**Background**

We run several foundries that cast alloy car wheels. Our process group builds its own test and inspection equipment for their finishing lines. Wheels are now judged by hand, by eye and from one side. The group needs a robotic inspection cell that takes each wheel off the line, shows every side of it to instruments and puts it back. Several older robots stand idle for want of spares.

**Goals**

- Handle wheels of 360 to 555 mm diameter, up to 250 mm deep and 25 kg, arriving face up.
- Know each wheel's type and angle before it is picked up.
- Show it at any tilt to a camera and a measuring scan head, both 24 V.
- Take one wheel every 45 s.
- Set rejects on a stand 2.5 m from the arm's axis, 500 to 1,200 mm high.
- Touch no visible face, and drop no wheel on a stop or a loss of power or air.

**Constraints**

- The cell replaces a 2,800 mm length of roller line, 1,000 mm wide, with its transport level at 925 ± 10 mm. The line runs at 0.2 m/s.
- Floor space is 3.7 × 3.3 m with the arm folded, inside the line's fence.
- The hall crane lifts 1 t.
- Supplies are 400 V three-phase and air at 6 bar. Our servo controller has its own cabinet.
- The tool face follows ISO 9409-1-100-6-M8, which our other instruments fit.
- The hall has aluminium dust and coolant mist, so electrics must be enclosed.
- For 15 years, every wearing part must be a catalogue part or one made to our own drawings.
- We build 20 cells a year, at no more than €110,000 each without the servo controller.

Our shop welds, grinds, turns, mills, cuts gears, works sheet and paints. Suppliers offer castings, forgings, extrusions, mouldings, heat treatment and automation parts.

# The design

**Bring the wheel to the instruments**

A small arm could carry a camera round a wheel that stays on the rollers. It would need little payload, but it would never see the underside. So the arm carries the wheel and the instruments stand still, on a C-shaped station with the controls in its foot. A gripper holding the largest wheel sweeps about 0.9 m as it turns about the tool axis. I leave 1,125 mm between the station's table and the scan head.

Wheels wait at two stops and then roll about 1.2 m to a centring place. A camera hangs there from a gantry's canopy, 892 mm above the rollers, and reads type and angle. At line speed the refill takes about 6 s of the 45.

The stops are two 20 mm rods that reach in 410 mm from either side. If a 25 kg wheel arrives at 0.03 m/s, the two rods (85 N/mm each at 388 mm) see 0.03 × √(170,000 × 25) = 62 N, or 31 N each. That is 15 MPa in the rod. At line speed it would be nearly seven times as much, so the rollers slow down first.

Two pairs of swinging arms centre the wheel. Open, they leave 579 mm between their rollers, which is 12 mm a side for the largest wheel. One that arrives further off line rubs on acetal rollers that turn. Each pair has its own air actuator, and two actuators never close quite together, so a tie rod joins the pairs. It adjusts by 5 mm each way.

**Getting a gripper under the rim**

The visible face is up, so I grip the lower rim flange with four V-grooved acetal rollers. They reach to within about 0.5 mm of the level of the wheel's underside. The conveyor rails stand 7.5 mm above the rollers and the centring arms 72 mm, so the gripper can't work at line level. A lift with 150 mm of stroke raises the wheel to 1,072 mm on two 8 mm blades that pass through the 28.9 mm gaps between rollers. Wheel and lift weigh about 36 kg, or 353 N. A 50 mm cylinder gives 1,178 N at 6 bar, and its spring-applied rod lock holds 1,400 N.

For the jaws, linear slides would have to run in aluminium dust. I use two pivoted jaws in bronze bushes, with a crossed link that makes them mirror each other. One 80 mm cylinder pushes with 3,016 N. I estimate that air alone holds the largest wheel against a 630 N pull, while 25 kg at full reach and speed pulls about 700 N. So a 5 kN rod lock closes on every grip before the arm moves. It also keeps the wheel when air fails.

**An arm we can keep alive**

A bought arm would be quicker to fit, but it brings back the spares problem. I buy motors, reducers, bearings and seals, and draw the structure and the special gears ourselves. An overhead gantry would need a frame out to the reject stand, and still a wrist.

The links are 900 and 1,050 mm, with a 180 mm elbow offset and the shoulder 225 mm ahead of the first axis. The wrist centre reaches 225 + 900 + √(1,050² + 180²) = 2,190 mm, and the wheel's centre about 2.97 m. The upper arm stands to one side, so the forearm folds past it; that keeps the parked arm inside the floor space.

Static loads, fully stretched and from estimated masses, against what is installed:

- **J2:** about 3.4 kN m. The motor gives 36 × 160 × 0.8 = 4.6 kN m and the reducer is rated at 4.5.
- **J3:** about 1.4 kN m against a 1.6 kN m reducer. Its motor could give 18.6 × 150 × 0.8 = 2.2.
- **J1:** carries no weight, only acceleration. It has 28.4 × 140 × 0.8 = 3.2 kN m for a reducer rated at 3.1.
- **J5:** the largest wheel's centre of mass is up to 0.815 m away, so it takes 25 × 9.81 × 0.815 = 200 N m. Gripper and tilting parts add an estimated 128. That makes 328 of 330 N m.
- **J4:** sees the same load with the wrist bent square, and has the same rating.

J5 settles the wrist. A 5.6 kg motor just 0.1 m ahead of that axis would cost 5.5 N m, more than is left. So J6's motor can't ride there, and I put all three wrist motors at the elbow, where they hardly load J3. J4 turns a hollow roll shaft, J5 a tube inside it, and J6 a rod inside the tube. Spur and mitre gears carry the last two out to strain-wave reducers in the wrist. The spur teeth see 5.76 N m at 14 mm radius, or 411 N; over a 10 mm face at module 1 that is about 118 MPa in bending, which even the tube's C45 bears. J5's 686 N m peak doubles it, and flank pressure, which governs soft teeth, must be worked out before release; they may need hardening. The price is that J5 and J6 turn when J4 does, which the controller must subtract.

J1 has a hollow reducer driven through a 24 to 96 tooth gear pair. That leaves a 60 mm pipe up the middle for every cable and the air hose.

**Iron near the floor, aluminium beyond the elbow**

At 20 a year, dies would never pay, and machining such hollow shapes from solid would waste most of the metal. The arm's links are sand castings with 3 mm of stock on most machined faces. The base is grey iron. Turret and upper arm are ductile iron. Elbow, forearm, fork, tilt body and jaws are A356 aluminium, since their weight loads the axes behind them. Cores need support, so the upper arm's screw windows and cable ports carry its core, and the forearm has two covered openings for the same purpose. At its slimmest the upper arm is about 172 × 123 mm with 9 mm walls. Taken as a plain ellipse, its section modulus is 138 cm³, so J2's rated torque gives 33 MPa.

A spigot centres each reducer joint. At most of them a dowel in a slot, or a diamond pin, sets only the angle, so the two fits never fight over distance.

The cost aim decides the frames. Slotted aluminium extrusion is quick to bolt up but dear by the metre. I weld S235 tube, nearly all of it 50 mm square, and close it with laser-cut sheet. The centring boxes are also welded, which pulls them out of line, so their bush seats are reamed afterwards, top and floor together. Shafts and gears are turned and hobbed from bar.

**Cables, building and service**

The harness rises through J1, loops at J2, passes through the upper arm and crosses beyond the elbow's sweep. A coil behind the forearm stores hose and cable for the wrist's turns. All the station's 400 V controls sit behind one gasketed door, whose handle opens only with the main switch off. About 120 W of heat leaves through 4 m² of cabinet wall, which takes about 5 K, so there is no fan. Valves and air filter sit outside, where they can be set and drained with the door shut.

Conveyor, station and arm are built separately. The conveyor gets its lift and gearmotor, then rollers and chains, then gantry, stops and centring units. The arm goes up from its floor plate: J1 gearing and turret, J2, upper arm, then elbow and forearm as one unit, wrist, gripper and harness. All three are anchored to the floor. On plain legs and braked castors alone, a knock could shift conveyor or station, and every position would have to be taught again. So each of these two has four welded lugs for M12 anchors: the conveyor's lie on the floor, and the station's, 93 mm up, are held between two nuts on the anchor's rod. The two belts are tensioned by shifting their motors and checked through a covered window, but changing one means taking off the motor plate.

**Check against the brief**

- **Wheel sizes:** met. Jaws and centring arms cover 360 to 555 mm, and the gantry clears the rollers by 492 mm.
- **25 kg:** not shown. At rest, J4 and J5 have only about 2 N m left, and that rests on estimated masses. The heaviest wheels have to move slowly. The gripper must be weighed and both axes' load over a cycle worked out; over 330 N m, it must get lighter or the reducers larger.
- **Type and angle, any tilt to both instruments:** provided for; to be tested.
- **45 s:** not shown. A cycle with the heaviest wheel must be added up, then tested.
- **Reject stand:** reach is met, setting down is open. At 2.5 m the wrist is 1.5 m out from J2, which leaves about 1.3 m of height either way. The stand's top must end within about 0.25 m of the wheel on the arm's side, because the gripper's root hangs lower than the wheel, and it needs raised rests that the rollers clear. Both must still be asked of the foundries.
- **Visible face:** met. Grip, stops and centring touch only the rim's lowest 60 mm.
- **No dropped wheel:** spring locks hold grip and lift, and brakes hold the axes; to be tested.
- **Line:** met, at 2,800 × 1,000 mm with the roller tops at 927.5 mm; 70 rpm × π × 60 mm gives 0.22 m/s.
- **Floor space:** met, at about 3.3 × 3.0 m folded, with the harness.
- **Crane:** met by estimate. Arm, gripper and floor plate, the heaviest of the three lifts, come to about 0.69 t.
- **Supplies and tool face:** met, with 400 V drives, cylinders sized at 6 bar, and six M8 on 100 mm round a 63 mm pilot.
- **Dust and mist:** gaskets, glands and shaft seals are in place; to be tested.
- **Spares:** wearing parts are catalogue parts or on our own drawings; 15 years of supply is still to be agreed with the makers.
- **€110,000:** not costed; quotes for 20 a year must settle it. Sand castings, welded tube and catalogue drives serve it.

Two weak spots remain. On the raised lift, a front grip roller passes over one of the blades with only about 0.5 mm to spare, and all four clear a flat reject stand by no more, so both heights must be taught closely. That isn't enough: the blade or the gripper's approach must change so that no roller passes over it, and the stand must get its rests. All six axes end at software limits, with no hard stops, so protection from a controller fault is missed. Such a fault could drive the arm and its wheel into the fence and whoever stands behind it, so before release J1 to J3 must get fixed stops that hold at full load and speed, and the fence must stand beyond all that arm and wheel can still reach between them. Still to be worked out are the energy that each stop must take, its place and travel, the loads on castings and reducers, and from these the line of the fence. The model doesn't have the fixed stops or that fence yet.

design.py (build123d, millimetres) builds the pieces and their assembly, and ends with product, the parts list, where each made piece names the folder of its shop programs. Part 1 of 7:

FILE: design.py
"""Robot cell for alloy wheels: roller conveyor, camera gantry, two centring units, C-frame station, and a six-axis arm with its gripper."""

import functools
import math
from contextlib import contextmanager
from types import SimpleNamespace as Sizes

from build123d import *


X, Y, Z = Vector(1, 0, 0), Vector(0, 1, 0), Vector(0, 0, 1)

# ---------------------------------------------------------------- shop standards
STOCK = 3  # left on a casting where it is machined
LEAD_IN = 0.5  # chamfer on seats, spigots and shaft ends
EDGE_BREAK = 0.3  # on the cut edges of panels that a hand meets
PRESS = 0.02  # interference of a press fit
SLIP = 0.04  # play of a spigot or a running fit
FLOAT = 0.02  # play of a bearing ring that slides into its seat, H7 or g6
SQUEEZED = {2: (1.5, 2.7), 3: (2.3, 4)}  # O-ring cord: depth and width of its groove
CIRCLIPS = {  # DIN 472
    28: Sizes(t=1.2, slot=1.3, groove=29.4, lug=4.8, band=2.9, gap=5.4), 32: Sizes(t=1.2, slot=1.3, groove=33.7, lug=5.4, band=3.2, gap=6.6),
    42: Sizes(t=1.75, slot=1.85, groove=44.5, lug=5.9, band=4.1, gap=8)}
DOWELS = {6: 20, 8: 16, 10: 30}  # diameter and length of the pins that clock the arm's joints
DIAMOND = Sizes(land=1 / 6, waist=0.7)  # of a diamond pin's diameter
SLOT_ROOM = 1  # a dowel's slot is so much longer than wide
ZERO_HOLE = Sizes(d=6, depth=6)
SHIM, ROD_SHIM, THRUST_WASHER = (12, 18, 1), (10, 16, 2), (12, 26, 1)  # DIN 988, and AS1226
THICK_WASHERS = {6: (6.4, 14, 3), 8: (8.4, 21, 4)}  # over the holes in which a motor shifts
RIVET_NUT = Sizes(hole=9, d=13, head=1.5)  # M6
WELD_BUSH = Sizes(d=16, length=12)  # M8
CLAMPS = {13: 6, 22: 4, 42: 6, 54: 6}  # DIN 3016 cable clamps: bundle and screw
CLAMP_BAND, CLAMP_TAB, CLAMP_EAR = 2.8, 2, 10
PITCH = {3: 0.5, 4: 0.7, 5: 0.8, 6: 1, 8: 1.25, 10: 1.5, 12: 1.75, 16: 2, 20: 2.5}
CLEAR = {3: 3.4, 4: 4.5, 5: 5.5, 6: 6.6, 8: 9, 10: 11, 12: 13.5, 16: 17.5, 20: 22}
HEAD = {3: 5.5, 4: 7, 5: 8.5, 6: 10, 8: 13, 10: 16, 12: 18, 16: 24, 20: 30}  # ISO 4762
HEX_KEY = {3: 2.5, 4: 3, 5: 4, 6: 5, 8: 6, 10: 8, 12: 10, 16: 14, 20: 17}
BEARINGS = {  # bore, outside, width, outside of the inner ring
    "6901": (12, 24, 6, 15.8), "6001": (12, 28, 8, 17.1), "6201": (12, 32, 10, 18.4), "6805": (25, 37, 7, 28.8), "6806": (30, 42, 7, 33),
    "6808": (40, 52, 7, 43.8), "6818": (90, 115, 13, 98), "6918": (90, 125, 18, 101)}
NEEDLES = {"HK1210": Sizes(d=16, width=10), "HK1216": Sizes(d=18, width=16)}
BUSH = Sizes(bore=20, d=24, length=10, flange=30, rim=2)
TUBE, TUBE_WALL, TUBE_CORNER = 50, 3, 5  # square tube of all frames
PANEL, PANEL_INSET = 2, 6
ANCHOR_LUG = Sizes(reach=80, t=10, anchor=50, d=14, station_y=(150, 850))  # for the hall's M12 anchors

# ---------------------------------------------------------------- conveyor
CONVEYOR_L, CONVEYOR_W = 2800, 1000
BEAM_TOP, BEAM_WALL, TIE_Z = 860, 4, 295
POST_X = (1175, 2155)
RAIL_H, RAIL_W, RAIL_WALL = 75, 50, 4
RAIL_TOP = BEAM_TOP + RAIL_H
RAIL_SCREW_X = (150, 700, 1400, 2250, 2650)
CHAIN = Sizes(pitch=12.7, roller=8.51, inner=7.75, width=16, plate=11.8, teeth=12)  # 08B-1
SPROCKET_R = CHAIN.pitch / 2 / math.sin(math.pi / CHAIN.teeth)
CHAIN_Y = (917, 938)
ROLLERS, ROLLER_D, ROLLER_LINKS, AXLE_D = 31, 60, 7, 12
ROLLER_PITCH, ROLLER_Z = ROLLER_LINKS * CHAIN.pitch, BEAM_TOP + RAIL_H / 2
ROLLER_X = [CONVEYOR_L / 2 + (k - ROLLERS // 2) * ROLLER_PITCH for k in range(ROLLERS)]
DRIVE_LINKS, DRIVE_SLANT = 16, 60  # from the first roller down to the gearmotor
DRIVE_X = ROLLER_X[0] + DRIVE_LINKS * CHAIN.pitch * math.cos(math.radians(DRIVE_SLANT))
DRIVE_Z = ROLLER_Z - DRIVE_LINKS * CHAIN.pitch * math.sin(math.radians(DRIVE_SLANT))
DRIVE_PLATE = Sizes(y=890, length=280, low=650, high=850, t=8, screws=44, shift=2.5, earth=(300, 775))
CHAIN_GUARD = Sizes(x=60, z=729, width=180, height=158, stand=55, screws=((20, -59), (162, 61)))
GUARD_W, GUARD_Y = 88, 902
CENTRE_X = 1915  # the centring place
EYE_LENS = 24
EYE_X = (620, CENTRE_X - EYE_LENS)  # the second looks between the far centring arms at the middle of the wheel
GUARD_SCREW_X = sorted((50, 1340, 1460, 2180, 2750) + EYE_X)
HANGER_X, BUNDLE_Y, BUNDLE_Z = (760, 1450), 760, 779  # the cable bundle under the rollers

# ---------------------------------------------------------------- gantry and stops
GANTRY_X, GANTRY_D, GANTRY_TOP, GANTRY_CLEAR = 1112, 200, 1990, 1420
GANTRY_POSTS = (GANTRY_D - TUBE) / 2
GANTRY_FOOT = Sizes(length=256, t=10, screws=115)
CANOPY = Sizes(length=805, width=360, height=50, camera=700, plate=160)
CAMERA_SCREWS, GANTRY_PORT = 42, 20
STOP = Sizes(x=920, z=975, bore=50, stroke=350, rod=20, nose=30, out=410, bracket=90, t=6, bend=10, screws=33)
BUFFER = Sizes(d=25, length=20, screw=6, stud=18)

# ---------------------------------------------------------------- centring units
BOX = Sizes(width=280, depth=190, low=595, high=805, t=10, screws=100, frame=20)
POST = Sizes(x=40, y=-80, d=30, top=1000, gear_z=750, gear_pin=32)
CENTRING_GEAR = Sizes(module=2, teeth=40, width=20, hub=44, hub_end=44.6, pin=6)
CENTRING_PINION = Sizes(teeth=17, hub=28, angle=-72, end=555, head=6)
CENTRING_ARM = Sizes(length=490, width=50, t=20, hub=64, angle=20.5, pin=8, range=(-8, 37))
CENTRING_ROLLER_H = 18
TIE_ROD = Sizes(crank=30, angle=18, d=18, crank_z=612, crank_t=20, hub=40, tip=30, screw=35, setback=31, thread=28)  # it makes both units close alike
ROD_END = Sizes(m=10, pitches={"Coarse": 1.5, "Fine": 1.25}, length=48, shank=28, head=28, width=10.5, ball=19, ball_w=14, nut=5)  # ISO 12240-4, series K
ACTUATOR = Sizes(length=670, block=(110, 90, 90), bore=50, pinion=50, rack=28)
ACTUATOR_HOLES = Sizes(x=40, rows=(-30, 52))  # the second row passes behind the rack

# ---------------------------------------------------------------- lift: two blades raise the centred wheel, so that the gripper clears posts, arms and rollers
LIFT_X = ROLLER_X[20] + ROLLER_PITCH / 2
LIFT = Sizes(stroke=150, beam=(70, 30), top=855, guides=90, bar=20, plate_z=658, plate_t=12, plate_w=220, hole=110)
LIFT_CYLINDER = Sizes(bore=50, rod=20, side=66, length=195, cap=13, piston=20, screws=23.25, lock=55, nose=(32, 20), elbow=8)
BLADE = Sizes(t=8, top=922, length=540, height=30, stem=140, screws=(-50, 0, 50))

# ---------------------------------------------------------------- C-frame station
STATION_AT = (330, 1445, 0)
CABINET = Sizes(length=1255, depth=1000, low=75, high=725)
COLUMN = Sizes(length=245, depth=750, step=1010, rail=1240, clamp=730)
HATCH = Sizes(width=450, height=700, z=1140, lap=24)  # in the back of the column
HEAD_BOX = Sizes(length=1025, low=1990, high=2190, seam=585, roof_screws=70)
COLUMN_Y = (CABINET.depth - COLUMN.depth) / 2
CAMERA_AT, SCAN_HEAD_AT = (800, 295), (900, 705)
FLOOR_T, CASTOR_PLATE = 3, 12
DOOR = Sizes(lap=22, edge=21, screws=14, stand=5.5, rows=200, stiffener=25, earth=(940, 210))  # the cabinet's only door, at the rear
GASKET = Sizes(width=10, t=8, inset=5)
HINGE = Sizes(d=16, length=80, pin=8, nose=9, leaf=20)
CONTROL_PLATE = Sizes(x=260, y=560, length=890, t=5, earths=[(x, 180) for x in (300, 340)])  # it faces the door
CONTROLS = {  # x, z, width, height, depth
    "Mains terminal": (360, 530, 70, 90, 75), "Power supply": (470, 530, 85, 125, 125), "Logic controller": (640, 530, 190, 100, 75),
    "Safety relay": (800, 530, 68, 100, 115), "Inverter": (920, 530, 70, 140, 130), "Main switch": (1050, 290, 60, 70, 70), "Image computer": (500, 280, 260, 180, 90)}
AIR_CONTROLS = {"Valve terminal": (430, 700, 200, 110, 70), "Air service unit": (640, 700, 80, 160, 70)}  # likewise from y, outside on the station's back
AIR_PLATE = Sizes(y=(310, 700), z=(590, 810), glands=[(y, 520) for y in (520, 560, 690)], lane=-135, hoses=560)
CABLE_PORT_D, GLAND_D, GLAND_Y = 70, 20, (850, 800, 750)
STOP_BUTTON_AT, SWITCH_SHAFT = (180, 880), 8

# ---------------------------------------------------------------- arm: axes and pose
ARM_AT = (2570, 2000, 0)
SHOULDER_OUT, SHOULDER_Z, UPPER_ARM_L, ELBOW_OFFSET, FOREARM_L, FLANGE_OUT = 225, 650, 900, 180, 1050, 175
J1_POSE, J2_LEAN, FOREARM_DIP = 22, 50, 13.5
J3_FOLD = 90 + J2_LEAN + FOREARM_DIP
J3_STRETCHED = round(math.degrees(math.atan(ELBOW_OFFSET / FOREARM_L)))  # the fold at which the wrist is furthest out

# AC servo motors
FRAME_180 = Sizes(side=180, body=168, flange=18, pilot=114.3, spigot=5, bolts=100, screw=12, shaft=35, out=79, key=10, draw=8, rotor=96, brake=62, encoder=44, cap=160)
FRAME_100 = Sizes(side=100, body=98, flange=10, pilot=95, spigot=3, bolts=57.5, screw=8, shaft=19, out=55, key=6, draw=6, rotor=50, brake=48, encoder=42, cap=84)
J1_MOTOR_L, J2_MOTOR_L, J3_MOTOR_L, WRIST_MOTOR_L = 224, 190, 170, 150

# Cycloidal reducers, measured from their input end
J1_GEAR = Sizes(spigot=370, d=440, seat=20, flange=45, end=88, length=95, carrier=300, bore=98, bolts=203, screw=12, count=16, taps=120, tap=16, tap_depth=24,
                angles=[30 * k for k in range(12)], dowel=15, ratio=35)
J2_GEAR = Sizes(spigot=310, d=370, seat=45, flange=85, end=123, length=135, carrier=260, bore=57, bolts=170, screw=12, count=16, taps=100, tap=16, tap_depth=29,
                angles=[g + k for g in (60, 180, 300) for k in (-20, 0, 20)], dowel=0, ratio=160, input_end=153)
J3_GEAR = Sizes(spigot=236, d=280, seat=28, flange=58, end=92, length=102, carrier=196, bore=57, bolts=129, screw=10, count=12, taps=66, tap=12, tap_depth=24,
                angles=[g + k for g in (60, 180, 300) for k in (-22, 0, 22)], dowel=0, ratio=150, input_end=114)
# Flat strain wave units, measured from their back
J4_GEAR = Sizes(d=176, case=45, length=55, spigot=136, output=126, recess=70, wave=108, hub=46, bore=35, key=8, bolts=77, taps=56, dowel=22.5, ratio=100)  # hollow
WAVE_50 = Sizes(d=157, case=52, length=62, output=110, wave=88, bolts=72, taps=42, tap=8, count=8, angles=(45, 90, 135, 225, 270, 315), dowel=(8, 180), ratio=100)
WAVE_40 = Sizes(d=126, case=42, length=51, output=88, wave=68, bolts=56, taps=38, tap=6, count=6, angles=6, dowel=(6, 30), ratio=80)
CARRIER_RING = 66  # O-ring in the output face of the J2 and J3 reducers
WAVE_PILOT, WAVE_BORE, WAVE_HUB, WAVE_WEB, WAVE_SPIGOT = 82, 24, 6, 3, 5

# ---------------------------------------------------------------- base and turret
FLOOR_PLATE = Sizes(side=710, t=30, ear=240, waist=610, anchors=290)
BASE = Sizes(flange=550, flange_top=50, foot=464, neck=430, seat=205, wall=11, deck=183, bolts=252, bore=124, pad=255, duct_z=148, duct=60, clamps=85)
BOX_SCREWS = [(y, z) for y in (-48, 48) for z in (135, 180)]
CONNECTOR_BOX = Sizes(width=200, height=150, depth=115, z=195, back=8, t=4, posts=(86, 61), harness=152, clamp=17, earth=(-70, 205), inlet=68)
BOARD = Sizes(length=70, width=40, t=1.6, holes=(30, 15), y=-35, z=232, stand=8, plugs=((25, 0), (-3, -11)))
BATTERY_AT = (45, 232)
SOCKET = Sizes(length=140, width=43, cut=(112, 35), screws=(65, 16), z=(162, 228), inside=24, levers=57, pegs=42, bail=77)  # bulkhead housings of size 24B
PIPE = Sizes(d=70, bore=60, flange=110, t=8, top=363, screws=46)
J1_BACK = BASE.seat + J1_GEAR.length
DISC = Sizes(d=480, low=J1_BACK - J1_GEAR.seat, roof=333, top=345, boss=144, boss_top=362)
DISC_LUG = Sizes(d=44, angle=193, height=26)  # on the disc's rim
CENTRE_GEAR = Sizes(module=2.5, teeth=96, width=20, z=308, screws=57, flange=136, jacks=95)
J1_PINION = Sizes(module=2.5, teeth=24, width=22, hub=52, length=70)
J1_MOTOR_Z, J1_MOTOR_ANGLE = 385, 228
WALL = Sizes(far=50, near=132, skin=14, drum=364, back=22, rear=-195, knee=445, toe=185, arch=105, arch_top=477, root=16)
WALL_HOLES, WALL_HOLE_D = ((-120, 405), (135, 410)), 50  # in its far skin: the core lies in them
WALL_BACK, J2_SEAT = WALL.far + 4, 135
CLAMP_STAND, TURRET_CLAMP_Z = 30, 510
HARNESS_BAR = Sizes(length=340, w=30, t=15, seat=-143, pad=(80, 130), screws=(12, 38), clamp=330)  # under the J3 drum and motor
J2_FILLERS, J3_FILLERS = (112, (90, 270)), (103, (45, 225))  # radius and angles of the grease plugs
J2_BACK = J2_SEAT - J2_GEAR.seat

# ---------------------------------------------------------------- upper arm: z runs along the J2 axis from the arm's middle plane
J2_FACE, J3_FACE, ARM_PARTING, ARM_WALL = J2_BACK + J2_GEAR.length, 208, 255, 9
ARM_ROWS = [  # along, half width, inner side, outer side
    (60, 146, 231, 336), (150, 129, 227, 337), (230, 109, 215, 336), (340, 93, 207, 331), (480, 86, 205, 328),
    (620, 88, 205, 326), (720, 97, 207, 325), (800, 111, 209, 324), (860, 120, 212, 323)]
ARM_FULLNESS = 0.8  # 0.55 would be an ellipse, 1 nearly a box
SHOULDER_HUB = Sizes(d=352, face_d=284, face=345, floor=242, window=46)
ELBOW_HUB = Sizes(d=280, face_d=252, face=290, floor=224, window=36, recess=184, scoop=400)
ARM_LUG = Sizes(d=34, angle=-105, half=22)  # on the elbow hub's rim
ARM_PAD = Sizes(start=550, end=670, half=38, top=329, depth=8)  # on the beam's outer side
ARM_PORT_X, ARM_PORT_Z, ARM_PORT_D, ARM_PORT_T = (330, 450), (218.3, 216.5), 70, 12  # cable ports on the inner side, beyond the 400 that the elbow sweeps round J3

# ---------------------------------------------------------------- elbow and forearm: x runs along the forearm from the J3 axis
J3_BACK = J3_FACE - J3_GEAR.length
J3_SEAT, J3_MOTOR_Y = J3_BACK + J3_GEAR.seat, 74
CASE = Sizes(rear=135, front=225, wall=12, front_wall=18, r=96, lobe=72, edge=14, corner=8)
KNEE = Sizes(rear=138, far=76, near=133, top=140, haunch=110, round=15, toe=(92, -50, 18), slant=36, wall=14, blend=18, window=34, window_angle=-63,
             room=[(18, 58, 14), (40, 44, 14), (92, 48, 14), (119, 132, 14)])  # the box from the belt case to the J3 drum
MOTOR_PLATE_T = 15
MOTOR_PLATE_X = CASE.rear - MOTOR_PLATE_T
MOUNT = Sizes(d=157, rear=40, front=141, spigot=90, bore=60, lip=32, screws=72, grip=58)  # it carries the J6 motor on the forearm's line
BELT = Sizes(pitch=5, width=15, small=40, large=48, flange=80, centres=134.8, angle=35, shift=1.5)  # HTD 5M, 490 long
PULLEY_X, PULLEY_W = {"J4": 163, "J5": 144}, 18
BELT_WINDOW = Sizes(x=172, length=40, width=120, lap=12)
LOBE_Y, LOBE_Z = BELT.centres * math.cos(math.radians(BELT.angle)), BELT.centres * math.sin(math.radians(BELT.angle))
CASE_TOP = ELBOW_OFFSET + LOBE_Z + CASE.lobe
PLATE_SCREWS = [(0, -88)] + [(s * y, z) for y, z in ((72, -51), (88, 139), (161, 113)) for s in (-1, 1)]
PLATE_DOWELS = [(s * 109, -15) for s in (-1, 1)]
FOREARM = Sizes(rear=CASE.front + J4_GEAR.case, nose=869, service=701, service_y=66, cover=52, cover_screws=21, nose_d=150, nose_screws=68.5, clamp=450)
FOREARM_OUTSIDE = [(176, 296), (160, 304), (160, 330), (136, 338), (136, 410), (120, 418), (120, 433), (132, 438), (132, 462), (118, 469),
                   (118, 676), (126, 681), (126, 721), (118, 726), (118, 807), (150, 822)]  # diameter, x
FOREARM_INSIDE = [(130, 300), (144, 310), (144, 322), (120, 336), (120, 400), (106, 412), (106, 817), (118, 830)]
# Three shafts, one within the other, lead to the wrist: the roll shaft of J4, the tube of J5 and the rod of J6
ROLL = Sizes(d=97, bore=50, flange=14, pilot=52, screws=36, angles=(35, 72, 108, 145, 215, 252, 288, 325), dowel=180)
DRIVE_TUBE = Sizes(d=32, bore=14, rear=133, bearing=864, neck=25, key=6, key_l=14, steady=170)
DRIVE_ROD = Sizes(rear=98, key=108)
COUPLING = Sizes(d=40, length=50, rear=68, hub=20)
THIN_D, NOSE_RING_T, WRIST_HUB_D, TUBE_SEAL = 12, 12, 105, (30, 45, 7)

# ---------------------------------------------------------------- wrist: from the point where J4, J5 and J6 meet
NECK = Sizes(rear=-142, chamber=-117, front=-88, plate=25, r=50, ends=(-98, 64), access=6)
NECK_SCREWS = [(y, s * z) for y, z in ((-132, 23), (-90, 41), (73, 40), (100, 20)) for s in (-1, 1)]
NECK_SEAL = Sizes(cord=2, circles=[(-108, 22), (-54, 46), (4, 46), (80, 22)])  # the middle of its groove, round the gears' room
SPUR = Sizes(module=1, teeth=28, width=10, hub=20, length=23, pin=4)
IDLER = Sizes(teeth={"J5": 80, "J6": 52}, hub=26, length=22.8, pin=45, seat=12)
IDLER_Y = {axis: side * SPUR.module * (SPUR.teeth + IDLER.teeth[axis]) / 2 for axis, side in (("J5", -1), ("J6", 1))}
SIDE_Y = {axis: 2 * y for axis, y in IDLER_Y.items()}
GEAR_PLANES = {"J5": (NECK.rear + 1, Z), "J6": (NECK.chamber - 1, -Z)}  # where the teeth of each train begin, and the way of its hubs
WRIST_FILLERS = (SIDE_Y["J5"], SIDE_Y["J6"] + 6)
SIDE_BEARING_X = (-113, -52)
TILT = Sizes(far=-24, near=34, d=124, web=(-22, 30), web_h=84, blend=12, flange=96, seat=108, bearings=(27, 91))
J5_BACK = TILT.far - WAVE_50.length
CHEEK = Sizes(d=160, t=15, near=46, boss=116, barrel=40, cap_out=20, cap_screws=50, cap_t=4)
TRUNNION = Sizes(end=26, d=44, bearing=45, seat=54, top=60, screws=33)
SIDE_MITRE = Sizes(module=1.5, teeth=20, face=8, bore=12, hub=22, end=28, pin=23)
MITRE = Sizes(module=1.5, teeth=17, face=6, bore=10, hub=20, end=25, pin=20)
MITRE_TOE, HALF_TOOTH = 11, 180 / SIDE_MITRE.teeth
TOOL_FLANGE = Sizes(d=125, screws=50, pilot=63, dowel=8)  # ISO 9409-1-100-6-M8

# ---------------------------------------------------------------- gripper: from the tool flange
ADAPTER_L, BLOCK_T, BLOCK_W = 66, 20, 440
GRIP_PLATE = Sizes(t=8, low=4, high=76, half=250, front=300, screws=(-200, -100, 100, 200), clamp=-118)
PIVOT, PIVOT_LOBE, PIVOT_SPIGOT = (215, 190), 62, 16
JAW = Sizes(low=14, high=72, pad=12, wall=6, rib=5, root_rib=10, hub=52, crank=28, flare=5)
JAW_CLAMPS = [(183, 200), (212, 148), (276, 205), (607, 300), (850, 222)]  # holes by which it is machined
JAW_OUTLINE = [(120, 190), (140, 128), (330, 128), (607, 232), (930, 120), (925, 232), (660, 345), (420, 300), (170, 246)]
JAW_RIBS = [[(436, 298), (480, 190), (497, 246), (600, 329), (719, 198), (775, 291), (841, 164), (922, 220)]]
ROOT_RIBS = {  # near and far jaw: they run through hub and crank boss along the link's pull, and brace each other
    1: [[(268, 133), (280, 164), (300, 269)], [(191, 133), (215, 190), (242, 257), (280, 164)], [(215, 190), (280, 164), (341, 138)], [(294, 238), (425, 268), (399, 160), (325, 245)]],
    -1: [[(162, 133), (150, 164), (135, 200)], [(238, 133), (215, 190), (193, 246), (150, 164)], [(150, 164), (215, 190), (310, 270), (380, 153)]]}
CRANK_R, LINK_W, LINK_PIN = 70, 28, 12  # crossed link
LINED_BUSH = Sizes(wall=1, flange=20, link=8, eye=15)  # ISO 3547, steel-backed with a PTFE lining
LINK_Z, CRANK_PAD = 5.2, 13.4
GRIP_CYLINDER = Sizes(x=90, y=375, eye=367, bore=80, rod=25, cap=95, spigot=60, length=305, trunnion=30, pin=16, travel=(-48, 22))
LUG = Sizes(dowels=[(325, 245), (425, 268)], screws=[(355, 252), (395, 261)], dowel=10, spigot=12, seat=73)
GRIP_ROLLER = Sizes(d=55, root=44, angles={-1: -25, 1: 55}, screws={-1: (40, 64), 1: (56, 102)}, axle=10)  # rear and front: the front pair reaches well round the wheel
SHOULDER_SCREW = Sizes(length=12, thread=13, head=7)  # ISO 7379, 10 with M8
VALVE_AT, VALVE_L, VALVE_PORTS = (150, 40), 140, {"supply": 0, "cap": 42, "head": -42, "lock": 60}
COIL = Sizes(d=50, turns=16, start=520, end=800, y=-105, z=-29)  # of the gripper's hose and cable, behind the forearm
WHEEL = Sizes(d=415, width=150, barrel=384, crest=9, spokes=5)
WHEEL_IN_GRIP = (607, 0, -16)
WHEEL_X = (736, CENTRE_X)


# ================================================================ features
FEATURES, _open = {}, []


def piece(make):
    """Builds a piece once, and keeps the list of its features for the shop."""
    @functools.cache
    @functools.wraps(make)
    def built(*sizes):
        _open.append([])
        part = make(*sizes)
        FEATURES[id(part)] = _open.pop()
        return part
    return built


def note(kind, **sizes):
    if _open:
        _open[-1].append(Sizes(kind=kind, **sizes))


def on(point=(0, 0, 0), way=Z):
    """The plane through a point that faces that way."""
    way = Vector(way).normalized()
    return Plane(Vector(point), x_dir=Y if abs(way.X) > 0.999 else (X - way * way.X).normalized(), z_dir=way)


def polar(r, angle):
    return r * math.cos(math.radians(angle)), r * math.sin(math.radians(angle))


def around(r, angles, centre=(0, 0, 0), axis=Z, start=0):
    """Points on a bolt circle; angles may be their count."""
    angles = [start + 360 * k / angles for k in range(angles)] if isinstance(angles, int) else angles
    u, v = (Y, Z) if abs(axis.X) else (X, Z) if abs(axis.Y) else (X, Y)
    return [Vector(centre) + u * a + v * b for a, b in (polar(r, angle) for angle in angles)]


def rod(point, way, d, length):
    return Solid.make_cylinder(d / 2, length, on(point, way))


def spun(points, plane=Plane.XY):
    """The solid of a half section of (diameter, height) points."""
    section = Face(Wire.make_polygon([(d / 2, 0, z) for d, z in points]))
    return plane.location * Solid.revolve(section, 360, Axis.Z)


def steps(z, *lengths):
    """A stepped outline from z on: each step is (diameter, where it ends)."""
    points = []
    for d, end in lengths:
        points += [(d, z), (d, end)]
        z = end
    return points


def turned(outside, inside=None, edge=LEAD_IN):
    """Revolves the section between an outside and a bore about z, and chamfers its square corners."""
    loop = [Vector(d / 2, z) for d, z in outside + (inside or [(0, outside[0][1]), (0, outside[-1][1])])[::-1]]
    section = []
    for a, b, c in zip(loop[-1:] + loop, loop, loop[1:] + loop[:1]):
        u, v = b - a, c - b
        square = b.X > 0 and abs(u.dot(v)) < 1e-6 and u.cross(v).Z > 0 and min(u.length, v.length) > 2.1 * edge > 0
        section += [b - u.normalized() * edge, b + v.normalized() * edge] if square else [b]
    note("turn", section=[(p.X, p.Y) for p in section])
    with BuildSketch(Plane.XZ) as sketch:
        Polygon(*[(p.X, p.Y) for p in section], align=None)
    revolve(sketch.sketch, Axis.Z)


def inside_corners(part, where=lambda point: True):
    """The sharp inside edges of a casting that pass there, for a fillet."""
    sides, corners = {}, []
    for side in part.faces():
        for edge in side.edges():
            sides.setdefault(edge, []).append(side)
    for edge, faces in sides.items():
        if len(faces) == 2 and where(point := edge @ 0.4):
            a, b = (side.normal_at(point) for side in faces)
            if a.get_angle(b) > 25 and part.solid().is_inside(point + (a - b).normalized() * 0.3):
                corners.append(edge)
    return corners


def belted(*circles):
    """The outline that a band takes round circles of (x, y, radius), given anticlockwise."""
    normals = []
    for (x0, y0, r0), (x1, y1, r1) in zip(circles, circles[1:] + circles[:1]):
        normals.append(math.atan2(y1 - y0, x1 - x0) - math.acos((r0 - r1) / math.hypot(x1 - x0, y1 - y0)))
    rim = lambda c, a: Vector(c[0] + c[2] * math.cos(a), c[1] + c[2] * math.sin(a))
    edges = []
    for k, circle in enumerate(circles):
        a, b = normals[k - 1], normals[k]
        if circle[2]:
            edges.append(Edge.make_three_point_arc(rim(circle, a), rim(circle, a + (b - a) % math.tau / 2), rim(circle, b)))
        edges.append(Edge.make_line(rim(circle, b), rim(circles[(k + 1) % len(circles)], b)))
    return Face(Wire(edges))


def prism(outline, plane, length):
    return Solid.extrude(plane.location * outline, plane.z_dir * length)


def dress(sides):
    """Breaks the cut edges round these level faces."""
    for side in sides:
        note("dress", side=side)
    chamfer([edge for side in sides for edge in side.outer_wire().edges()], EDGE_BREAK)


def plate(outline, t, dressed=False):
    """A flat blank from z = 0 to t; a dressed one has both edges of its outline broken."""
    note("plate", outline=outline.faces()[0], t=t)
    blank = extrude(outline, t, dir=Z)
    if dressed:
        dress(blank.faces().filter_by(Axis.Z))


def oblong(x0, y0, x1, y1, corner=1):
    with BuildSketch() as sketch:
        with Locations(((x0 + x1) / 2, (y0 + y1) / 2)):
            RectangleRounded(x1 - x0, y1 - y0, corner)
    return sketch.sketch.face()


def octagon(flats, diagonal):
    a, b = flats / 2, diagonal / math.sqrt(2) - flats / 2
    return Face(Wire.make_polygon([(a, -b), (a, b), (b, a), (-b, a), (-a, b), (-a, -b), (-b, -a), (b, -a)]))


def hexagon(flats):
    return Face(Wire.make_polygon([polar(flats / math.sqrt(3), 60 * k) for k in range(6)]))


def block(x0, x1, y0, y1, z0, z1):
    return Solid.make_box(x1 - x0, y1 - y0, z1 - z0, Plane((x0, y0, z0)))


def folded(t, inner, width, length, left, right=0):
    """Sheet on z = 0, from x = 0 to width, with a flange turned up on that inner radius at one or both edges."""
    note("fold", t=t, radius=inner, width=width, length=length, left=left, right=right)
    with BuildSketch(Plane.XZ) as section:
        far = [(width, right), (width - t, right), (width - t, t)] if right else [(width, t)]
        Polygon((0, left), (0, 0), (width, 0), *far, (t, t), (t, left), align=None)
        for inset, radius in ((0, inner + t), (t, inner)):
            corners = [(inset, inset)] + [(width - inset, inset)] * bool(right)
            fillet([v for v in section.vertices() if any(math.dist((v.X, v.Y), c) < 0.01 for c in corners)], radius)
    extrude(section.sketch, length / 2, both=True)


def box_tube(length, w=TUBE, h=TUBE, wall=TUBE_WALL, mitres=(0, 0)):
    """Hollow section along x from 0, w across y and h across z; a mitre leans the top of the end toward +x."""
    note("saw", section={"type": "box", "w": w, "h": h, "wall": wall, "r": TUBE_CORNER}, length=length, mitres=mitres)
    spare = h / 2 * any(mitres)
    with BuildSketch(Plane.YZ.offset(-spare)) as section:
        RectangleRounded(w, h, TUBE_CORNER)
        RectangleRounded(w - 2 * wall, h - 2 * wall, TUBE_CORNER - wall, mode=Mode.SUBTRACT)
    extrude(section.sketch, length + 2 * spare)
    if spare:
        for x, lean, side in ((0, mitres[0], 1), (length, mitres[1], -1)):
            split(bisect_by=on((x, 0, 0), (side, 0, -side * math.tan(math.radians(lean)))), keep=Keep.TOP)


def flat_bar(length, w, h):
    """Bright bar along x from 0, w across y and h across z."""
    note("saw", section={"type": "rect", "w": w, "h": h}, length=length, mitres=(0, 0))
    with BuildSketch(Plane.YZ) as section:
        Rectangle(w, h)
    extrude(section.sketch, length)


def holes(points, way, d, depth, blind=False):
    """Drilled holes; way points out of the face, as in all that follow."""
    note("drill", points=[Vector(p) for p in points], way=way, d=d, depth=depth, blind=blind)
    add([rod(Vector(p) + way * 0.01, -way, d, depth + 0.01) for p in points], mode=Mode.SUBTRACT)


def counterbores(points, way, d, depth):
    note("counterbore", points=[Vector(p) for p in points], way=way, d=d, depth=depth)
    add([rod(Vector(p) + way * 0.01, -way, d, depth + 0.01) for p in points], mode=Mode.SUBTRACT)


def reamed(points, way, d, depth, blind=False):
    note("ream", points=[Vector(p) for p in points], way=way, d=d, depth=depth, blind=blind)
    add([rod(Vector(p) + way * 0.01, -way, d, depth + 0.01) for p in points], mode=Mode.SUBTRACT)


def tapped(points, way, m, depth, blind=True, fine=None):
    """Threads to that depth; a blind one is drilled two pitches further. fine: the pitch, where it is not the coarse one."""
    note("tap", points=[Vector(p) for p in points], way=way, d=m, pitch=fine or PITCH[m], depth=depth, blind=blind)
    core = round(m - (fine or PITCH[m]) + 0.01, 1)
    run_out = [(core, -depth), (core, -depth - 2 * PITCH[m]), (0, -depth - 2 * PITCH[m])] if blind else [(0, -depth)]
    add([spun([(0, 0.01), (m, 0.01), (m, -depth), *run_out], on(p, way)) for p in points], mode=Mode.SUBTRACT)


def face(point, way, d, spigot=0, stock=STOCK):
    """Mills the stock off a round pad, down to the plane of that point, and round a spigot if it has one."""
    note("face", point=Vector(point), way=way, d=d, spigot=spigot, stock=stock)
    add(spun([(spigot, 0), (d, 0), (d, stock + 1), (spigot, stock + 1)], on(point, way)), mode=Mode.SUBTRACT)


def bore(point, way, d, depth, fit=False):
    """A round pocket; a fit is finished to IT7 and has a lead-in."""
    note("bore", point=Vector(point), way=way, d=d, depth=depth, fit=fit)
    mouth = [(d + 2 * LEAD_IN, 0.01), (d + 2 * LEAD_IN, 0), (d, -LEAD_IN)] if fit else [(d, 0.01)]
    add(spun([(0, 0.01), *mouth, (d, -depth), (0, -depth)], on(point, way)), mode=Mode.SUBTRACT)


def sealed_seat(point, way, d, depth, cord):
    """H7 seat of a spigot, with a recess at its mouth in which the flange squeezes an O-ring by a quarter. With no depth it is bored from the far side."""
    deep, wide = SQUEEZED[cord]
    bore(point, way, d + 2 * wide, deep)
    if depth:
        bore(Vector(point) - way * deep, way, d, depth - deep, fit=True)
    else:
        lead_in(Vector(point) - way * deep, way, d)


def dowel_holes(points, way, d, pressed=False, through=0):
    """For half of a dowel's length, or through a wall so thick."""
    reamed(points, way, d - PRESS * pressed, through or DOWELS[d] / 2 + 1, blind=not through)


def dowel_slot(point, way, centre, d, through=0):
    """It points to the centre of the spigot or dowel that locates the joint: its flanks clock the joint, and the distance between the two fits may stray."""
    point, w, depth = Vector(point), d + SLIP, through or DOWELS[d] / 2 + 1
    along = (point - Vector(centre)).normalized()
    note("slot", point=point, way=way, along=along, w=w, length=w + SLOT_ROOM, depth=depth)
    add(prism(key_outline(w, w + SLOT_ROOM), Plane(point + way * 0.01, x_dir=along, z_dir=way), -depth - 0.01), mode=Mode.SUBTRACT)


def zero_hole(point, way):
    """Each axis has one on both of its links; they lie in line, and take the two pins of the setting gauge, only where it stands at zero."""
    note("ream", points=[Vector(point)], way=way, d=ZERO_HOLE.d, depth=ZERO_HOLE.depth, blind=True, jig=True)
    add(rod(Vector(point) + way, -way, ZERO_HOLE.d, ZERO_HOLE.depth + 1), mode=Mode.SUBTRACT)


def circlip_groove(point, way, d):
    """DIN 472, before a bearing whose face lies at that point."""
    c = CIRCLIPS[d]
    note("groove", point=Vector(point), way=way, d=c.groove, width=c.slot)
    add(rod(point, way, c.groove, c.slot), mode=Mode.SUBTRACT)


def clamp_axis(d):
    """How far a clamp's bundle lies from its screw, and above its seat."""
    return d / 2 + CLAMP_EAR, d / 2 + CLAMP_BAND


def seat_of(code):
    """The M7 housing bore of a bearing."""
    d = BEARINGS[code][1]
    return d - (PRESS if d > 50 else PRESS / 2)


def lead_in(point, way, d):
    """Chamfers the far mouth of a seat that is bored right through."""
    note("lead_in", point=Vector(point), way=way, d=d, depth=6)
    add(spun([(0, 0), (d + 2 * LEAD_IN, 0), (d, -LEAD_IN), (0, -LEAD_IN)], on(point, way)), mode=Mode.SUBTRACT)


def line_bore(point, way, d, depth):
    """A seat in a far wall, bored through the near wall and in line with the seat there; its lead-in lies outside."""
    note("line_bore", point=Vector(point), way=way, d=d, depth=depth)
    add(rod(point, -way, d, depth), mode=Mode.SUBTRACT)
    lead_in(Vector(point) - way * depth, -way, d)


def keyseat(point, way, along, w, length, depth):
    """Seat of a DIN 6885 A key in a shaft."""
    note("keyseat", point=Vector(point), way=way, along=along, w=w, length=length, depth=depth)
    add(prism(key_outline(w, length), Plane(Vector(point) + way, x_dir=along, z_dir=way), -depth - 1), mode=Mode.SUBTRACT)


def keyway(d, w, z0, z1):
    """DIN 6885 keyway in a hub, toward +x."""
    reach = round(d / 2 + key_proud(w) + 0.3, 1)
    note("keyway", w=w, reach=reach, z0=z0, z1=z1)
    add(block(0, reach, -w / 2, w / 2, z0, z1), mode=Mode.SUBTRACT)


def key_outline(w, length):
    return belted(((w - length) / 2, 0, w / 2), ((length - w) / 2, 0, w / 2))


def key_proud(w):
    return {4: 1.5, 6: 2.5, 8: 3, 10: 3}[w]


def cross_pin(z, d, across, turn=0):
    """Drilled for a spring pin."""
    way = Y.rotate(Axis.Z, turn)
    holes([way * (across / 2) + Z * z], way, d, across)


def teeth(module, count, z0, z1):
    """Cuts involute teeth of 20 degrees into a blank; one tooth lies on +x."""
    backlash = 0.08 * module
    note("teeth", module=module, count=count, z0=z0, z1=z1, backlash=backlash)
    pitch, pressure = module * count / 2, math.radians(20)
    base, tip, root = pitch * math.cos(pressure), pitch + module + 0.1, pitch - 1.25 * module
    involute = lambda a: math.tan(a) - a
    half = lambda r: math.degrees((math.pi * module - 2 * backlash) / 4 / pitch + involute(pressure) - involute(math.acos(min(base / r, 1))))
    start, edges = max(base, root), []
    for k in range(count):
        point = lambda r, side, tooth=k: Vector(*polar(r, 360 * tooth / count + side * half(r)), z0)
        for side in (-1, 1):
            edges.append(Edge.make_three_point_arc(*(point(r, side) for r in (start, (start + tip) / 2, tip))))
            if start > root:
                edges.append(Edge.make_line(point(root, side), point(start, side)))
        edges += [Edge.make_line(point(tip, -1), point(tip, 1)), Edge.make_line(point(root, 1), point(root, -1, k + 1))]
    gaps = Face(Wire.make_circle(tip + 1, on((0, 0, z0))), [Wire(edges)])
    extrude(gaps, z1 - z0, dir=Z, mode=Mode.SUBTRACT)


def tip_d(module, count):
    return module * (count + 2)


# ================================================================ frames: tubes and panels
def tube(length):
    with BuildPart() as part:
        box_tube(length)
    return part.part


def panel(width, height, t=PANEL, ports=(), screws=(), dressed=False):
    """A flat panel from its corner; ports are (x, y, diameter)."""
    with BuildPart() as part:
        plate(oblong(0, 0, width, height), t, dressed)
        for x, y, d in ports:
            holes([(x, y, t)], Z, d, t)
        if screws:
            holes([(x, y, t) for x, y in screws], Z, CLEAR[6], t)
    return part.part


# ================================================================ conveyor
@piece
def make_conveyor_leg():
    return tube(BEAM_TOP)


@piece
def make_conveyor_beam():
    with BuildPart() as beam:
        box_tube(CONVEYOR_L - 2 * TUBE, wall=BEAM_WALL)
        holes([(x - TUBE, 0, TUBE / 2) for x in RAIL_SCREW_X], Z, WELD_BUSH.d, BEAM_WALL)
        for side in (-1, 1):  # the outer row takes the centring unit's bushes, and the inner one vents the tube
            holes([(CENTRE_X - TUBE + x, side * TUBE / 2, 0) for x in (-BOX.screws, 0, BOX.screws)], Y * side, WELD_BUSH.d, BEAM_WALL)
    return beam.part


@piece
def make_weld_bush():
    """Welded into the beam's wall and dressed flush; its face is z = 0."""
    with BuildPart() as bush:
        turned(steps(-WELD_BUSH.length, (WELD_BUSH.d, 0)), edge=1)
        tapped([(0, 0, 0)], Z, 8, WELD_BUSH.length, blind=False)
    return bush.part


@piece
def make_conveyor_tie():
    return tube(CONVEYOR_L - 2 * TUBE)


@piece
def make_anchor_lug():
    """Welded to a leg or tube at y = 0, it reaches outward, where its anchor is drilled from above. The station's are held between two nuts on the anchor's rod."""
    a = ANCHOR_LUG
    with BuildPart() as lug:
        plate(oblong(-TUBE / 2, -a.reach, TUBE / 2, 0, 3), a.t, dressed=True)
        holes([(0, -a.anchor, a.t)], Z, a.d, a.t)
    return lug.part


@piece
def make_cross_tube():
    return tube(CONVEYOR_W - 2 * TUBE)


@piece
def make_hanger_tube():
    """A cross tube under which the cable bundle hangs."""
    with BuildPart() as part:
        box_tube(CONVEYOR_W - 2 * TUBE)
        holes([(BUNDLE_Y - TUBE + clamp_axis(54)[0], 0, -TUBE / 2)], -Z, RIVET_NUT.hole, TUBE_WALL)
    return part.part


@piece
def make_rivet_nut():
    """Bought, drawn before it is set; its head seats on z = 0."""
    with BuildPart() as nut:
        turned(steps(-14.5, (RIVET_NUT.hole - 0.1, 0), (RIVET_NUT.d, RIVET_NUT.head)), steps(-14.5, (6, -6), (6.8, RIVET_NUT.head)), edge=0)
        note("thread", male=False, d=6, pitch=PITCH[6], points=[Vector(0, 0, -6)], way=Z, depth=8.5)
    return nut.part


@piece
def make_cable_clamp(d):
    """Bought: a lined band round a bundle that runs along y; its screw stands on the origin."""
    aside, above = clamp_axis(d)
    with BuildPart() as clamp:
        add([rod((-aside, -7.5, above), Y, 2 * above - 0.2, 15), prism(oblong(-aside - 3, -7.5, 7.5, 7.5, 3), on(), CLAMP_TAB)])
        add(rod((-aside, -8, above), Y, d, 16), mode=Mode.SUBTRACT)
        holes([(0, 0, CLAMP_TAB)], Z, CLEAR[CLAMPS[d]], CLAMP_TAB)
    return clamp.part


@piece
def make_earth_tag():
    """Bought: its wire leaves along +x."""
    with BuildPart() as tag:
        add([prism(belted((0, 0, 4.75), (10, 0, 2.5)), on(), 1.7), rod((10.25, 0, 2.85), X, 5.5, 8)])
        holes([(0, 0, 1.7)], Z, 5.3, 1.7)
    return tag.part


@piece
def make_conveyor_post():
    return tube(BEAM_TOP - TUBE - TIE_Z - TUBE / 2)


def side_rail(way, guard_screws=()):
    """Channel along x with its back on y = 0, open toward way."""
    with BuildPart() as rail:
        outline = [(0, -RAIL_H / 2), (way * RAIL_W, -RAIL_H / 2), (way * RAIL_W, RAIL_WALL - RAIL_H / 2), (way * RAIL_WALL, RAIL_WALL - RAIL_H / 2)]
        note("channel", way=way, length=CONVEYOR_L, w=RAIL_H, h=RAIL_W, wall=RAIL_WALL)
        with BuildSketch(Plane.YZ):
            Polygon(*(outline + [(y, -z) for y, z in outline[::-1]])[::way], align=None)
        extrude(amount=CONVEYOR_L, dir=X)
        dress([rail.faces().sort_by(Axis.Z)[k] for k in (0, -1)])
        middle, top = way * RAIL_W / 2, RAIL_H / 2
        holes([(x, 0, 0) for x in ROLLER_X], Y * -way, AXLE_D + 0.2, RAIL_WALL)
        holes([(x, middle, -top) for x in RAIL_SCREW_X], -Z, CLEAR[8], RAIL_WALL)
        holes([(x, middle, top) for x in RAIL_SCREW_X], Z, 15, RAIL_WALL)  # the screw and its driver pass here
        fixings = [GANTRY_X + s * GANTRY_FOOT.screws for s in (-1, 1)] + [STOP.x + s * STOP.screws for s in (-1, 1)]
        holes([(x, middle, top) for x in fixings], Z, CLEAR[8], RAIL_WALL)
        if guard_screws:
            tapped([(x, middle, top) for x in guard_screws], Z, 4, RAIL_WALL, blind=False)
    return rail.part


@piece
def make_near_rail():
    return side_rail(-1)


@piece
def make_far_rail():
    return side_rail(1, GUARD_SCREW_X)


def guard(start, notch=None):
    """Half of the strip that covers the chains."""
    with BuildPart() as strip:
        with BuildSketch() as outline:
            add(oblong(start, GUARD_Y, start + CONVEYOR_L / 2 - 1, GUARD_Y + GUARD_W, 3))
            if notch:
                add(oblong(notch[0], CONVEYOR_W - RAIL_W - 2, notch[1], CONVEYOR_W + 10, 3), mode=Mode.SUBTRACT)
        plate(outline.sketch, PANEL, dressed=True)
        holes([(x, CONVEYOR_W - RAIL_W / 2, PANEL) for x in GUARD_SCREW_X if 0 < x - start < CONVEYOR_L / 2], Z, CLEAR[4], PANEL)
    return strip.part


@piece
def make_infeed_guard():
    return guard(0, (STOP.x - STOP.bracket / 2 - 3, GANTRY_X + GANTRY_FOOT.length / 2 + 3))


@piece
def make_outfeed_guard():
    return guard(CONVEYOR_L / 2)


@piece
def make_drive_plate():
    p = DRIVE_PLATE
    with BuildPart() as part:
        plate(oblong(TUBE, p.low, TUBE + p.length, p.high), p.t)
        holes([(DRIVE_X, DRIVE_Z, p.t)], Z, 44, p.t)
        holes(around(p.screws, 4, (DRIVE_X, DRIVE_Z, p.t), start=45), Z, 8 + 2 * p.shift, p.t)  # the gearmotor shifts in them to tension the chain
        tapped([(CHAIN_GUARD.x + x, CHAIN_GUARD.z + z, p.t) for x, z in CHAIN_GUARD.screws] + [(*p.earth, p.t)], Z, 5, p.t, blind=False)
    return part.part


@piece
def make_chain_guard():
    g = CHAIN_GUARD
    with BuildPart() as part:
        folded(PANEL, PANEL, g.width, g.height, g.stand + 1, g.stand + 1)
        holes([(x, z, PANEL) for x, z in g.screws], Z, CLEAR[5], PANEL)
    return part.part


def sprocket_outline():
    with BuildSketch() as outline:
        Circle(SPROCKET_R + 1.5)
        with PolarLocations(SPROCKET_R + 0.3, CHAIN.teeth):
            Circle(CHAIN.roller / 2 + 0.35, mode=Mode.SUBTRACT)
    return outline.sketch.face()


@piece
def make_roller():
    """Bought: the tube with its bearings and double sprocket, along z from the near edge of the conveyor."""
    with BuildPart() as roller:
        start, end = RAIL_W + 3, GUARD_Y + 3
        add(spun(steps(start, (ROLLER_D, end), (34, CHAIN_Y[1] + 7)) + steps(start, (AXLE_D + 3.1, start + 14), (ROLLER_D - 4, end - 14), (AXLE_D + 3.1, CHAIN_Y[1] + 7))[::-1]))
        for y in CHAIN_Y:
            add(prism(sprocket_outline(), on((0, 0, y - 3.6)), 7.2) - rod((0, 0, y - 5), Z, 30, 10))
    return roller.part


@piece
def make_roller_axle():
    with BuildPart() as axle:
        turned(steps(RAIL_W - 9, (AXLE_D, RAIL_W + 0.2), (20, RAIL_W + 2.8), (AXLE_D + 3, CHAIN_Y[1] + 7.2), (20, CONVEYOR_W - RAIL_W - 0.2), (AXLE_D, CONVEYOR_W - RAIL_W + 9)), edge=0)
    return axle.part

def chain(links):
    """Closed loop round two equal sprockets; the plates of each side are drawn as one band."""
    span = links * CHAIN.pitch
    loop = lambda r: belted((0, 0, r), (span, 0, r))
    with BuildPart() as part:
        band = loop(SPROCKET_R + CHAIN.plate / 2) - loop(SPROCKET_R - CHAIN.plate / 2)
        for side in (-1, 1):
            add(prism(band.faces()[0], on((0, 0, side * CHAIN.inner / 2)), side * (CHAIN.width - CHAIN.inner) / 2))
        wrap = [polar(SPROCKET_R, 90 + 360 * k / CHAIN.teeth) for k in range(CHAIN.teeth // 2 + 1)]
        pins = wrap + [(span - x, y) for x, y in wrap] + [(k * CHAIN.pitch, s * SPROCKET_R) for k in range(1, links) for s in (-1, 1)]
        add([rod((x, y, -CHAIN.inner / 2), Z, CHAIN.roller, CHAIN.inner) for x, y in pins])
    return part.part


@piece
def make_roller_chain():
    return chain(ROLLER_LINKS)


@piece
def make_drive_chain():
    return chain(DRIVE_LINKS)


@piece
def make_gearmotor():
    """Bought: worm gearbox with its output flange on z = 0, and the motor along +x."""
    with BuildPart() as unit:
        add(spun([(0, 0), (110, 0), (110, -14), (70, -14), (70, -40), (0, -40)]))
        add(prism(oblong(-50, -50, 50, 72, 14), on((0, 0, -120)), 80))
        add(spun(steps(45, (70, 72), (120, 82), (135, 250), (126, 300)) + [(0, 300), (0, 45)], on((0, 40, -80), X)))
        add(block(110, 190, 0, 80, -182, -140))  # terminal box
        holes([(0, 0, 0)], Z, 18.1, 107, blind=True)
        tapped(around(DRIVE_PLATE.screws, 4, start=45), Z, 8, 14, blind=False)
    return unit.part


@piece
def make_gearmotor_shaft():
    with BuildPart() as shaft:
        end = CHAIN_Y[1] - DRIVE_PLATE.y + 4
        turned(steps(-105, (18, end)))
        add(block(0, 11.5, -3, 3, end - 30, end - 2))
    return shaft.part


@piece
def make_drive_sprocket():
    with BuildPart() as sprocket:
        add(prism(sprocket_outline(), on((0, 0, -3.6)), 7.2))
        add(rod((0, 0, -24), Z, 34, 24))
        holes([(0, 0, 3.6)], Z, 18, 28)
        keyway(18, 6, -24, 3.6)
        tapped([(0, 17, -16)], Y, 6, 9, blind=False)
    return sprocket.part


@piece
def make_photo_eye():
    with BuildPart() as eye:
        add(prism(oblong(-10, -12, 36, 12, 3), on(), 4))
        add(prism(oblong(12, -16, 36, 16, 3), on(), 40))
        add(rod((EYE_LENS, -16, 28), -Y, 14, 2))
        holes([(0, 0, 4)], Z, CLEAR[4], 4)
    return eye.part


# ================================================================ gantry and stops
@piece
def make_gantry_foot():
    f = GANTRY_FOOT
    with BuildPart() as foot:
        plate(oblong(-f.length / 2, -TUBE / 2, f.length / 2, TUBE / 2, 3), f.t)
        holes([(s * f.screws, 0, f.t) for s in (-1, 1)], Z, CLEAR[8], f.t)
        holes([(s * GANTRY_POSTS, 0, f.t) for s in (-1, 1)], Z, 12, f.t)  # vents
    return foot.part


@piece
def make_gantry_post():
    with BuildPart() as post:
        box_tube(GANTRY_TOP - TUBE / 2 - RAIL_TOP - GANTRY_FOOT.t, mitres=(0, 45))
    return post.part


@piece
def make_post_panel():
    """It fills the space between the two tubes of a gantry leg."""
    return panel(GANTRY_D - 2 * TUBE, GANTRY_TOP - TUBE_WALL - RAIL_TOP - GANTRY_FOOT.t)


@piece
def make_gantry_beam():
    with BuildPart() as beam:
        box_tube(CONVEYOR_W - TUBE, w=GANTRY_D, mitres=(-45, 45))
        for side in (-1, 1):  # the camera's cable passes here
            holes([((CONVEYOR_W - TUBE) / 2, side * GANTRY_D / 2, 0)], Y * side, GANTRY_PORT, TUBE_WALL)
    return beam.part


@piece
def make_gantry_sill():
    with BuildPart() as sill:
        box_tube(CONVEYOR_W - 2 * TUBE, w=GANTRY_D)
    return sill.part


@piece
def make_gantry_panel():
    return panel(CONVEYOR_W - 2 * TUBE, GANTRY_TOP - GANTRY_CLEAR - 2 * TUBE)


@piece
def make_canopy():
    with BuildPart() as canopy:
        folded(PANEL, PANEL, CANOPY.width, CANOPY.length, CANOPY.height, CANOPY.height)
        dress(canopy.faces().group_by(Axis.Z)[-1])
    return canopy.part


@piece
def make_canopy_end():
    with BuildPart() as end:
        plate(oblong(0, 0, CANOPY.width, CANOPY.height, 2 * PANEL), PANEL)
    return end.part


@piece
def make_camera_plate():
    half = CANOPY.width / 2 - PANEL
    with BuildPart() as part:
        plate(oblong(-CANOPY.plate / 2, -half, CANOPY.plate / 2, half), 5)
        holes([(0, 0, 5)], Z, 30, 5)
        tapped(around(CAMERA_SCREWS, 2, (0, 0, 5)), Z, 5, 5, blind=False)
    return part.part


@piece
def make_camera():
    """Bought: camera with a C-mount lens and a ring light; it hangs below z = 0."""
    with BuildPart() as camera:
        add(prism(oblong(-52, -32, 52, 32, 6), on((0, 0, -5)), 5))
        add(prism(oblong(-31, -31, 31, 31, 5), on((0, 0, -62)), 60))
        add(spun([(0, -60), (50, -60), (50, -68), (120, -68), (120, -88), (56, -88), (56, -122), (44, -122), (44, -118), (0, -118)]))
        add(rod((0, 0, 0), Z, 14, 12))  # M12 socket
        holes(around(CAMERA_SCREWS, 2), Z, CLEAR[5], 5)
        holes(around(CAMERA_SCREWS, 2, (0, 0, -68)), Z, 11, 20)
    return camera.part


@piece
def make_scan_head():
    """Bought: a measuring scanner with its own laser diode and flat-field lens."""
    with BuildPart() as head:
        add(prism(oblong(-55, -76, 55, 76, 6), on((0, 0, -5)), 5))
        add(prism(oblong(-55, -52, 55, 52, 6), on((0, 0, -104)), 100))
        add(spun([(0, -100), (96, -100), (96, -132), (80, -132), (80, -128), (0, -126)]))
        add(rod((0, 0, 0), Z, 14, 12))
        holes(around(65, 2, start=90), Z, CLEAR[5], 5)
    return head.part


@piece
def make_stop_bracket():
    with BuildPart() as bracket:
        folded(STOP.t, STOP.bend, RAIL_W, STOP.bracket, STOP.z - RAIL_TOP + 28)
        holes([(0, 0, STOP.z - RAIL_TOP)], -X, STOP.nose + 0.5, STOP.t)
        holes([(RAIL_W / 2, s * STOP.screws, STOP.t) for s in (-1, 1)], Z, CLEAR[8], STOP.t)
    return bracket.part


STOP_REAR = -35 - STOP.stroke


@piece
def make_stop_barrel():
    with BuildPart() as barrel:
        turned(steps(STOP_REAR - 10, (STOP.bore + 6, 0), (STOP.nose, 22)), steps(STOP_REAR - 10, (STOP.bore + 0.1, -15), (STOP.rod + 0.1, 22)), edge=0)
        note("thread", male=True, d=STOP.nose, pitch=1.5, points=[Vector(0, 0, 22)], way=Z, depth=22)
    return barrel.part


@piece
def make_stop_end_cap():
    with BuildPart() as cap:
        turned(steps(STOP_REAR - 42, (30, STOP_REAR - 34), (STOP.bore + 6, STOP_REAR - 10), (STOP.bore + 0.1, STOP_REAR)))
    return cap.part


@piece
def make_stop_rod():
    end = STOP.out - BUFFER.length
    with BuildPart() as part:
        turned(steps(-35, (STOP.bore, -15), (STOP.rod, end)))
        tapped([(0, 0, end)], Z, BUFFER.screw, BUFFER.stud + 2)
    return part.part


@piece
def make_stop_buffer():
    """Bought: rubber on a plate with a stud; it seats on z = 0."""
    b = BUFFER
    with BuildPart() as buffer:
        turned(steps(-b.stud, (b.screw, 0), (b.d, b.length)))
        note("thread", male=True, d=b.screw, pitch=PITCH[b.screw], points=[Vector(0, 0, 0)], way=Z, depth=b.stud)
    return buffer.part


@piece
def make_nut(d, flats, height, pitch=1.5):
    """Bought; the flat ones have a fine thread."""
    with BuildPart() as nut:
        add(prism(hexagon(flats), on(), height) - rod((0, 0, 0), Z, d, height))
        note("thread", male=False, d=d, pitch=pitch, points=[Vector(0, 0, height)], way=Z, depth=height)
    return nut.part


# ================================================================ centring units: y = 0 is the outer face of the conveyor
PINION_AT = Vector(POST.x, POST.y) + Vector(*polar(CENTRING_GEAR.module * (CENTRING_GEAR.teeth + CENTRING_PINION.teeth) / 2, CENTRING_PINION.angle))
BUSH_SPOTS = [(POST.x, POST.y), (-POST.x, POST.y), (PINION_AT.X, PINION_AT.Y)]
ACTUATOR_SCREWS = [(PINION_AT.X + i * ACTUATOR_HOLES.x, PINION_AT.Y + y) for i in (-1, 1) for y in ACTUATOR_HOLES.rows]
TIE_ROD_Z, TIE_ROD_L = TIE_ROD.crank_z + TIE_ROD.crank_t + ROD_SHIM[2] + ROD_END.ball_w / 2, math.hypot(2 * POST.x, CONVEYOR_W - 2 * POST.y)


def box_deck(screws=()):
    with BuildPart() as deck:
        plate(oblong(-BOX.width / 2, -BOX.depth, BOX.width / 2, -BOX.t), BOX.t)
        reamed([(x, y, BOX.t) for x, y in BUSH_SPOTS], Z, BUSH.d, BOX.t)
        if screws:
            tapped([(x, y, 0) for x, y in screws], -Z, 8, BOX.t, blind=False)
    return deck.part


@piece
def make_box_top():
    return box_deck()


@piece
def make_box_floor():
    return box_deck(ACTUATOR_SCREWS)


@piece
def make_box_side():
    return panel(BOX.depth - BOX.t, BOX.high - BOX.low - 2 * BOX.t, BOX.t)
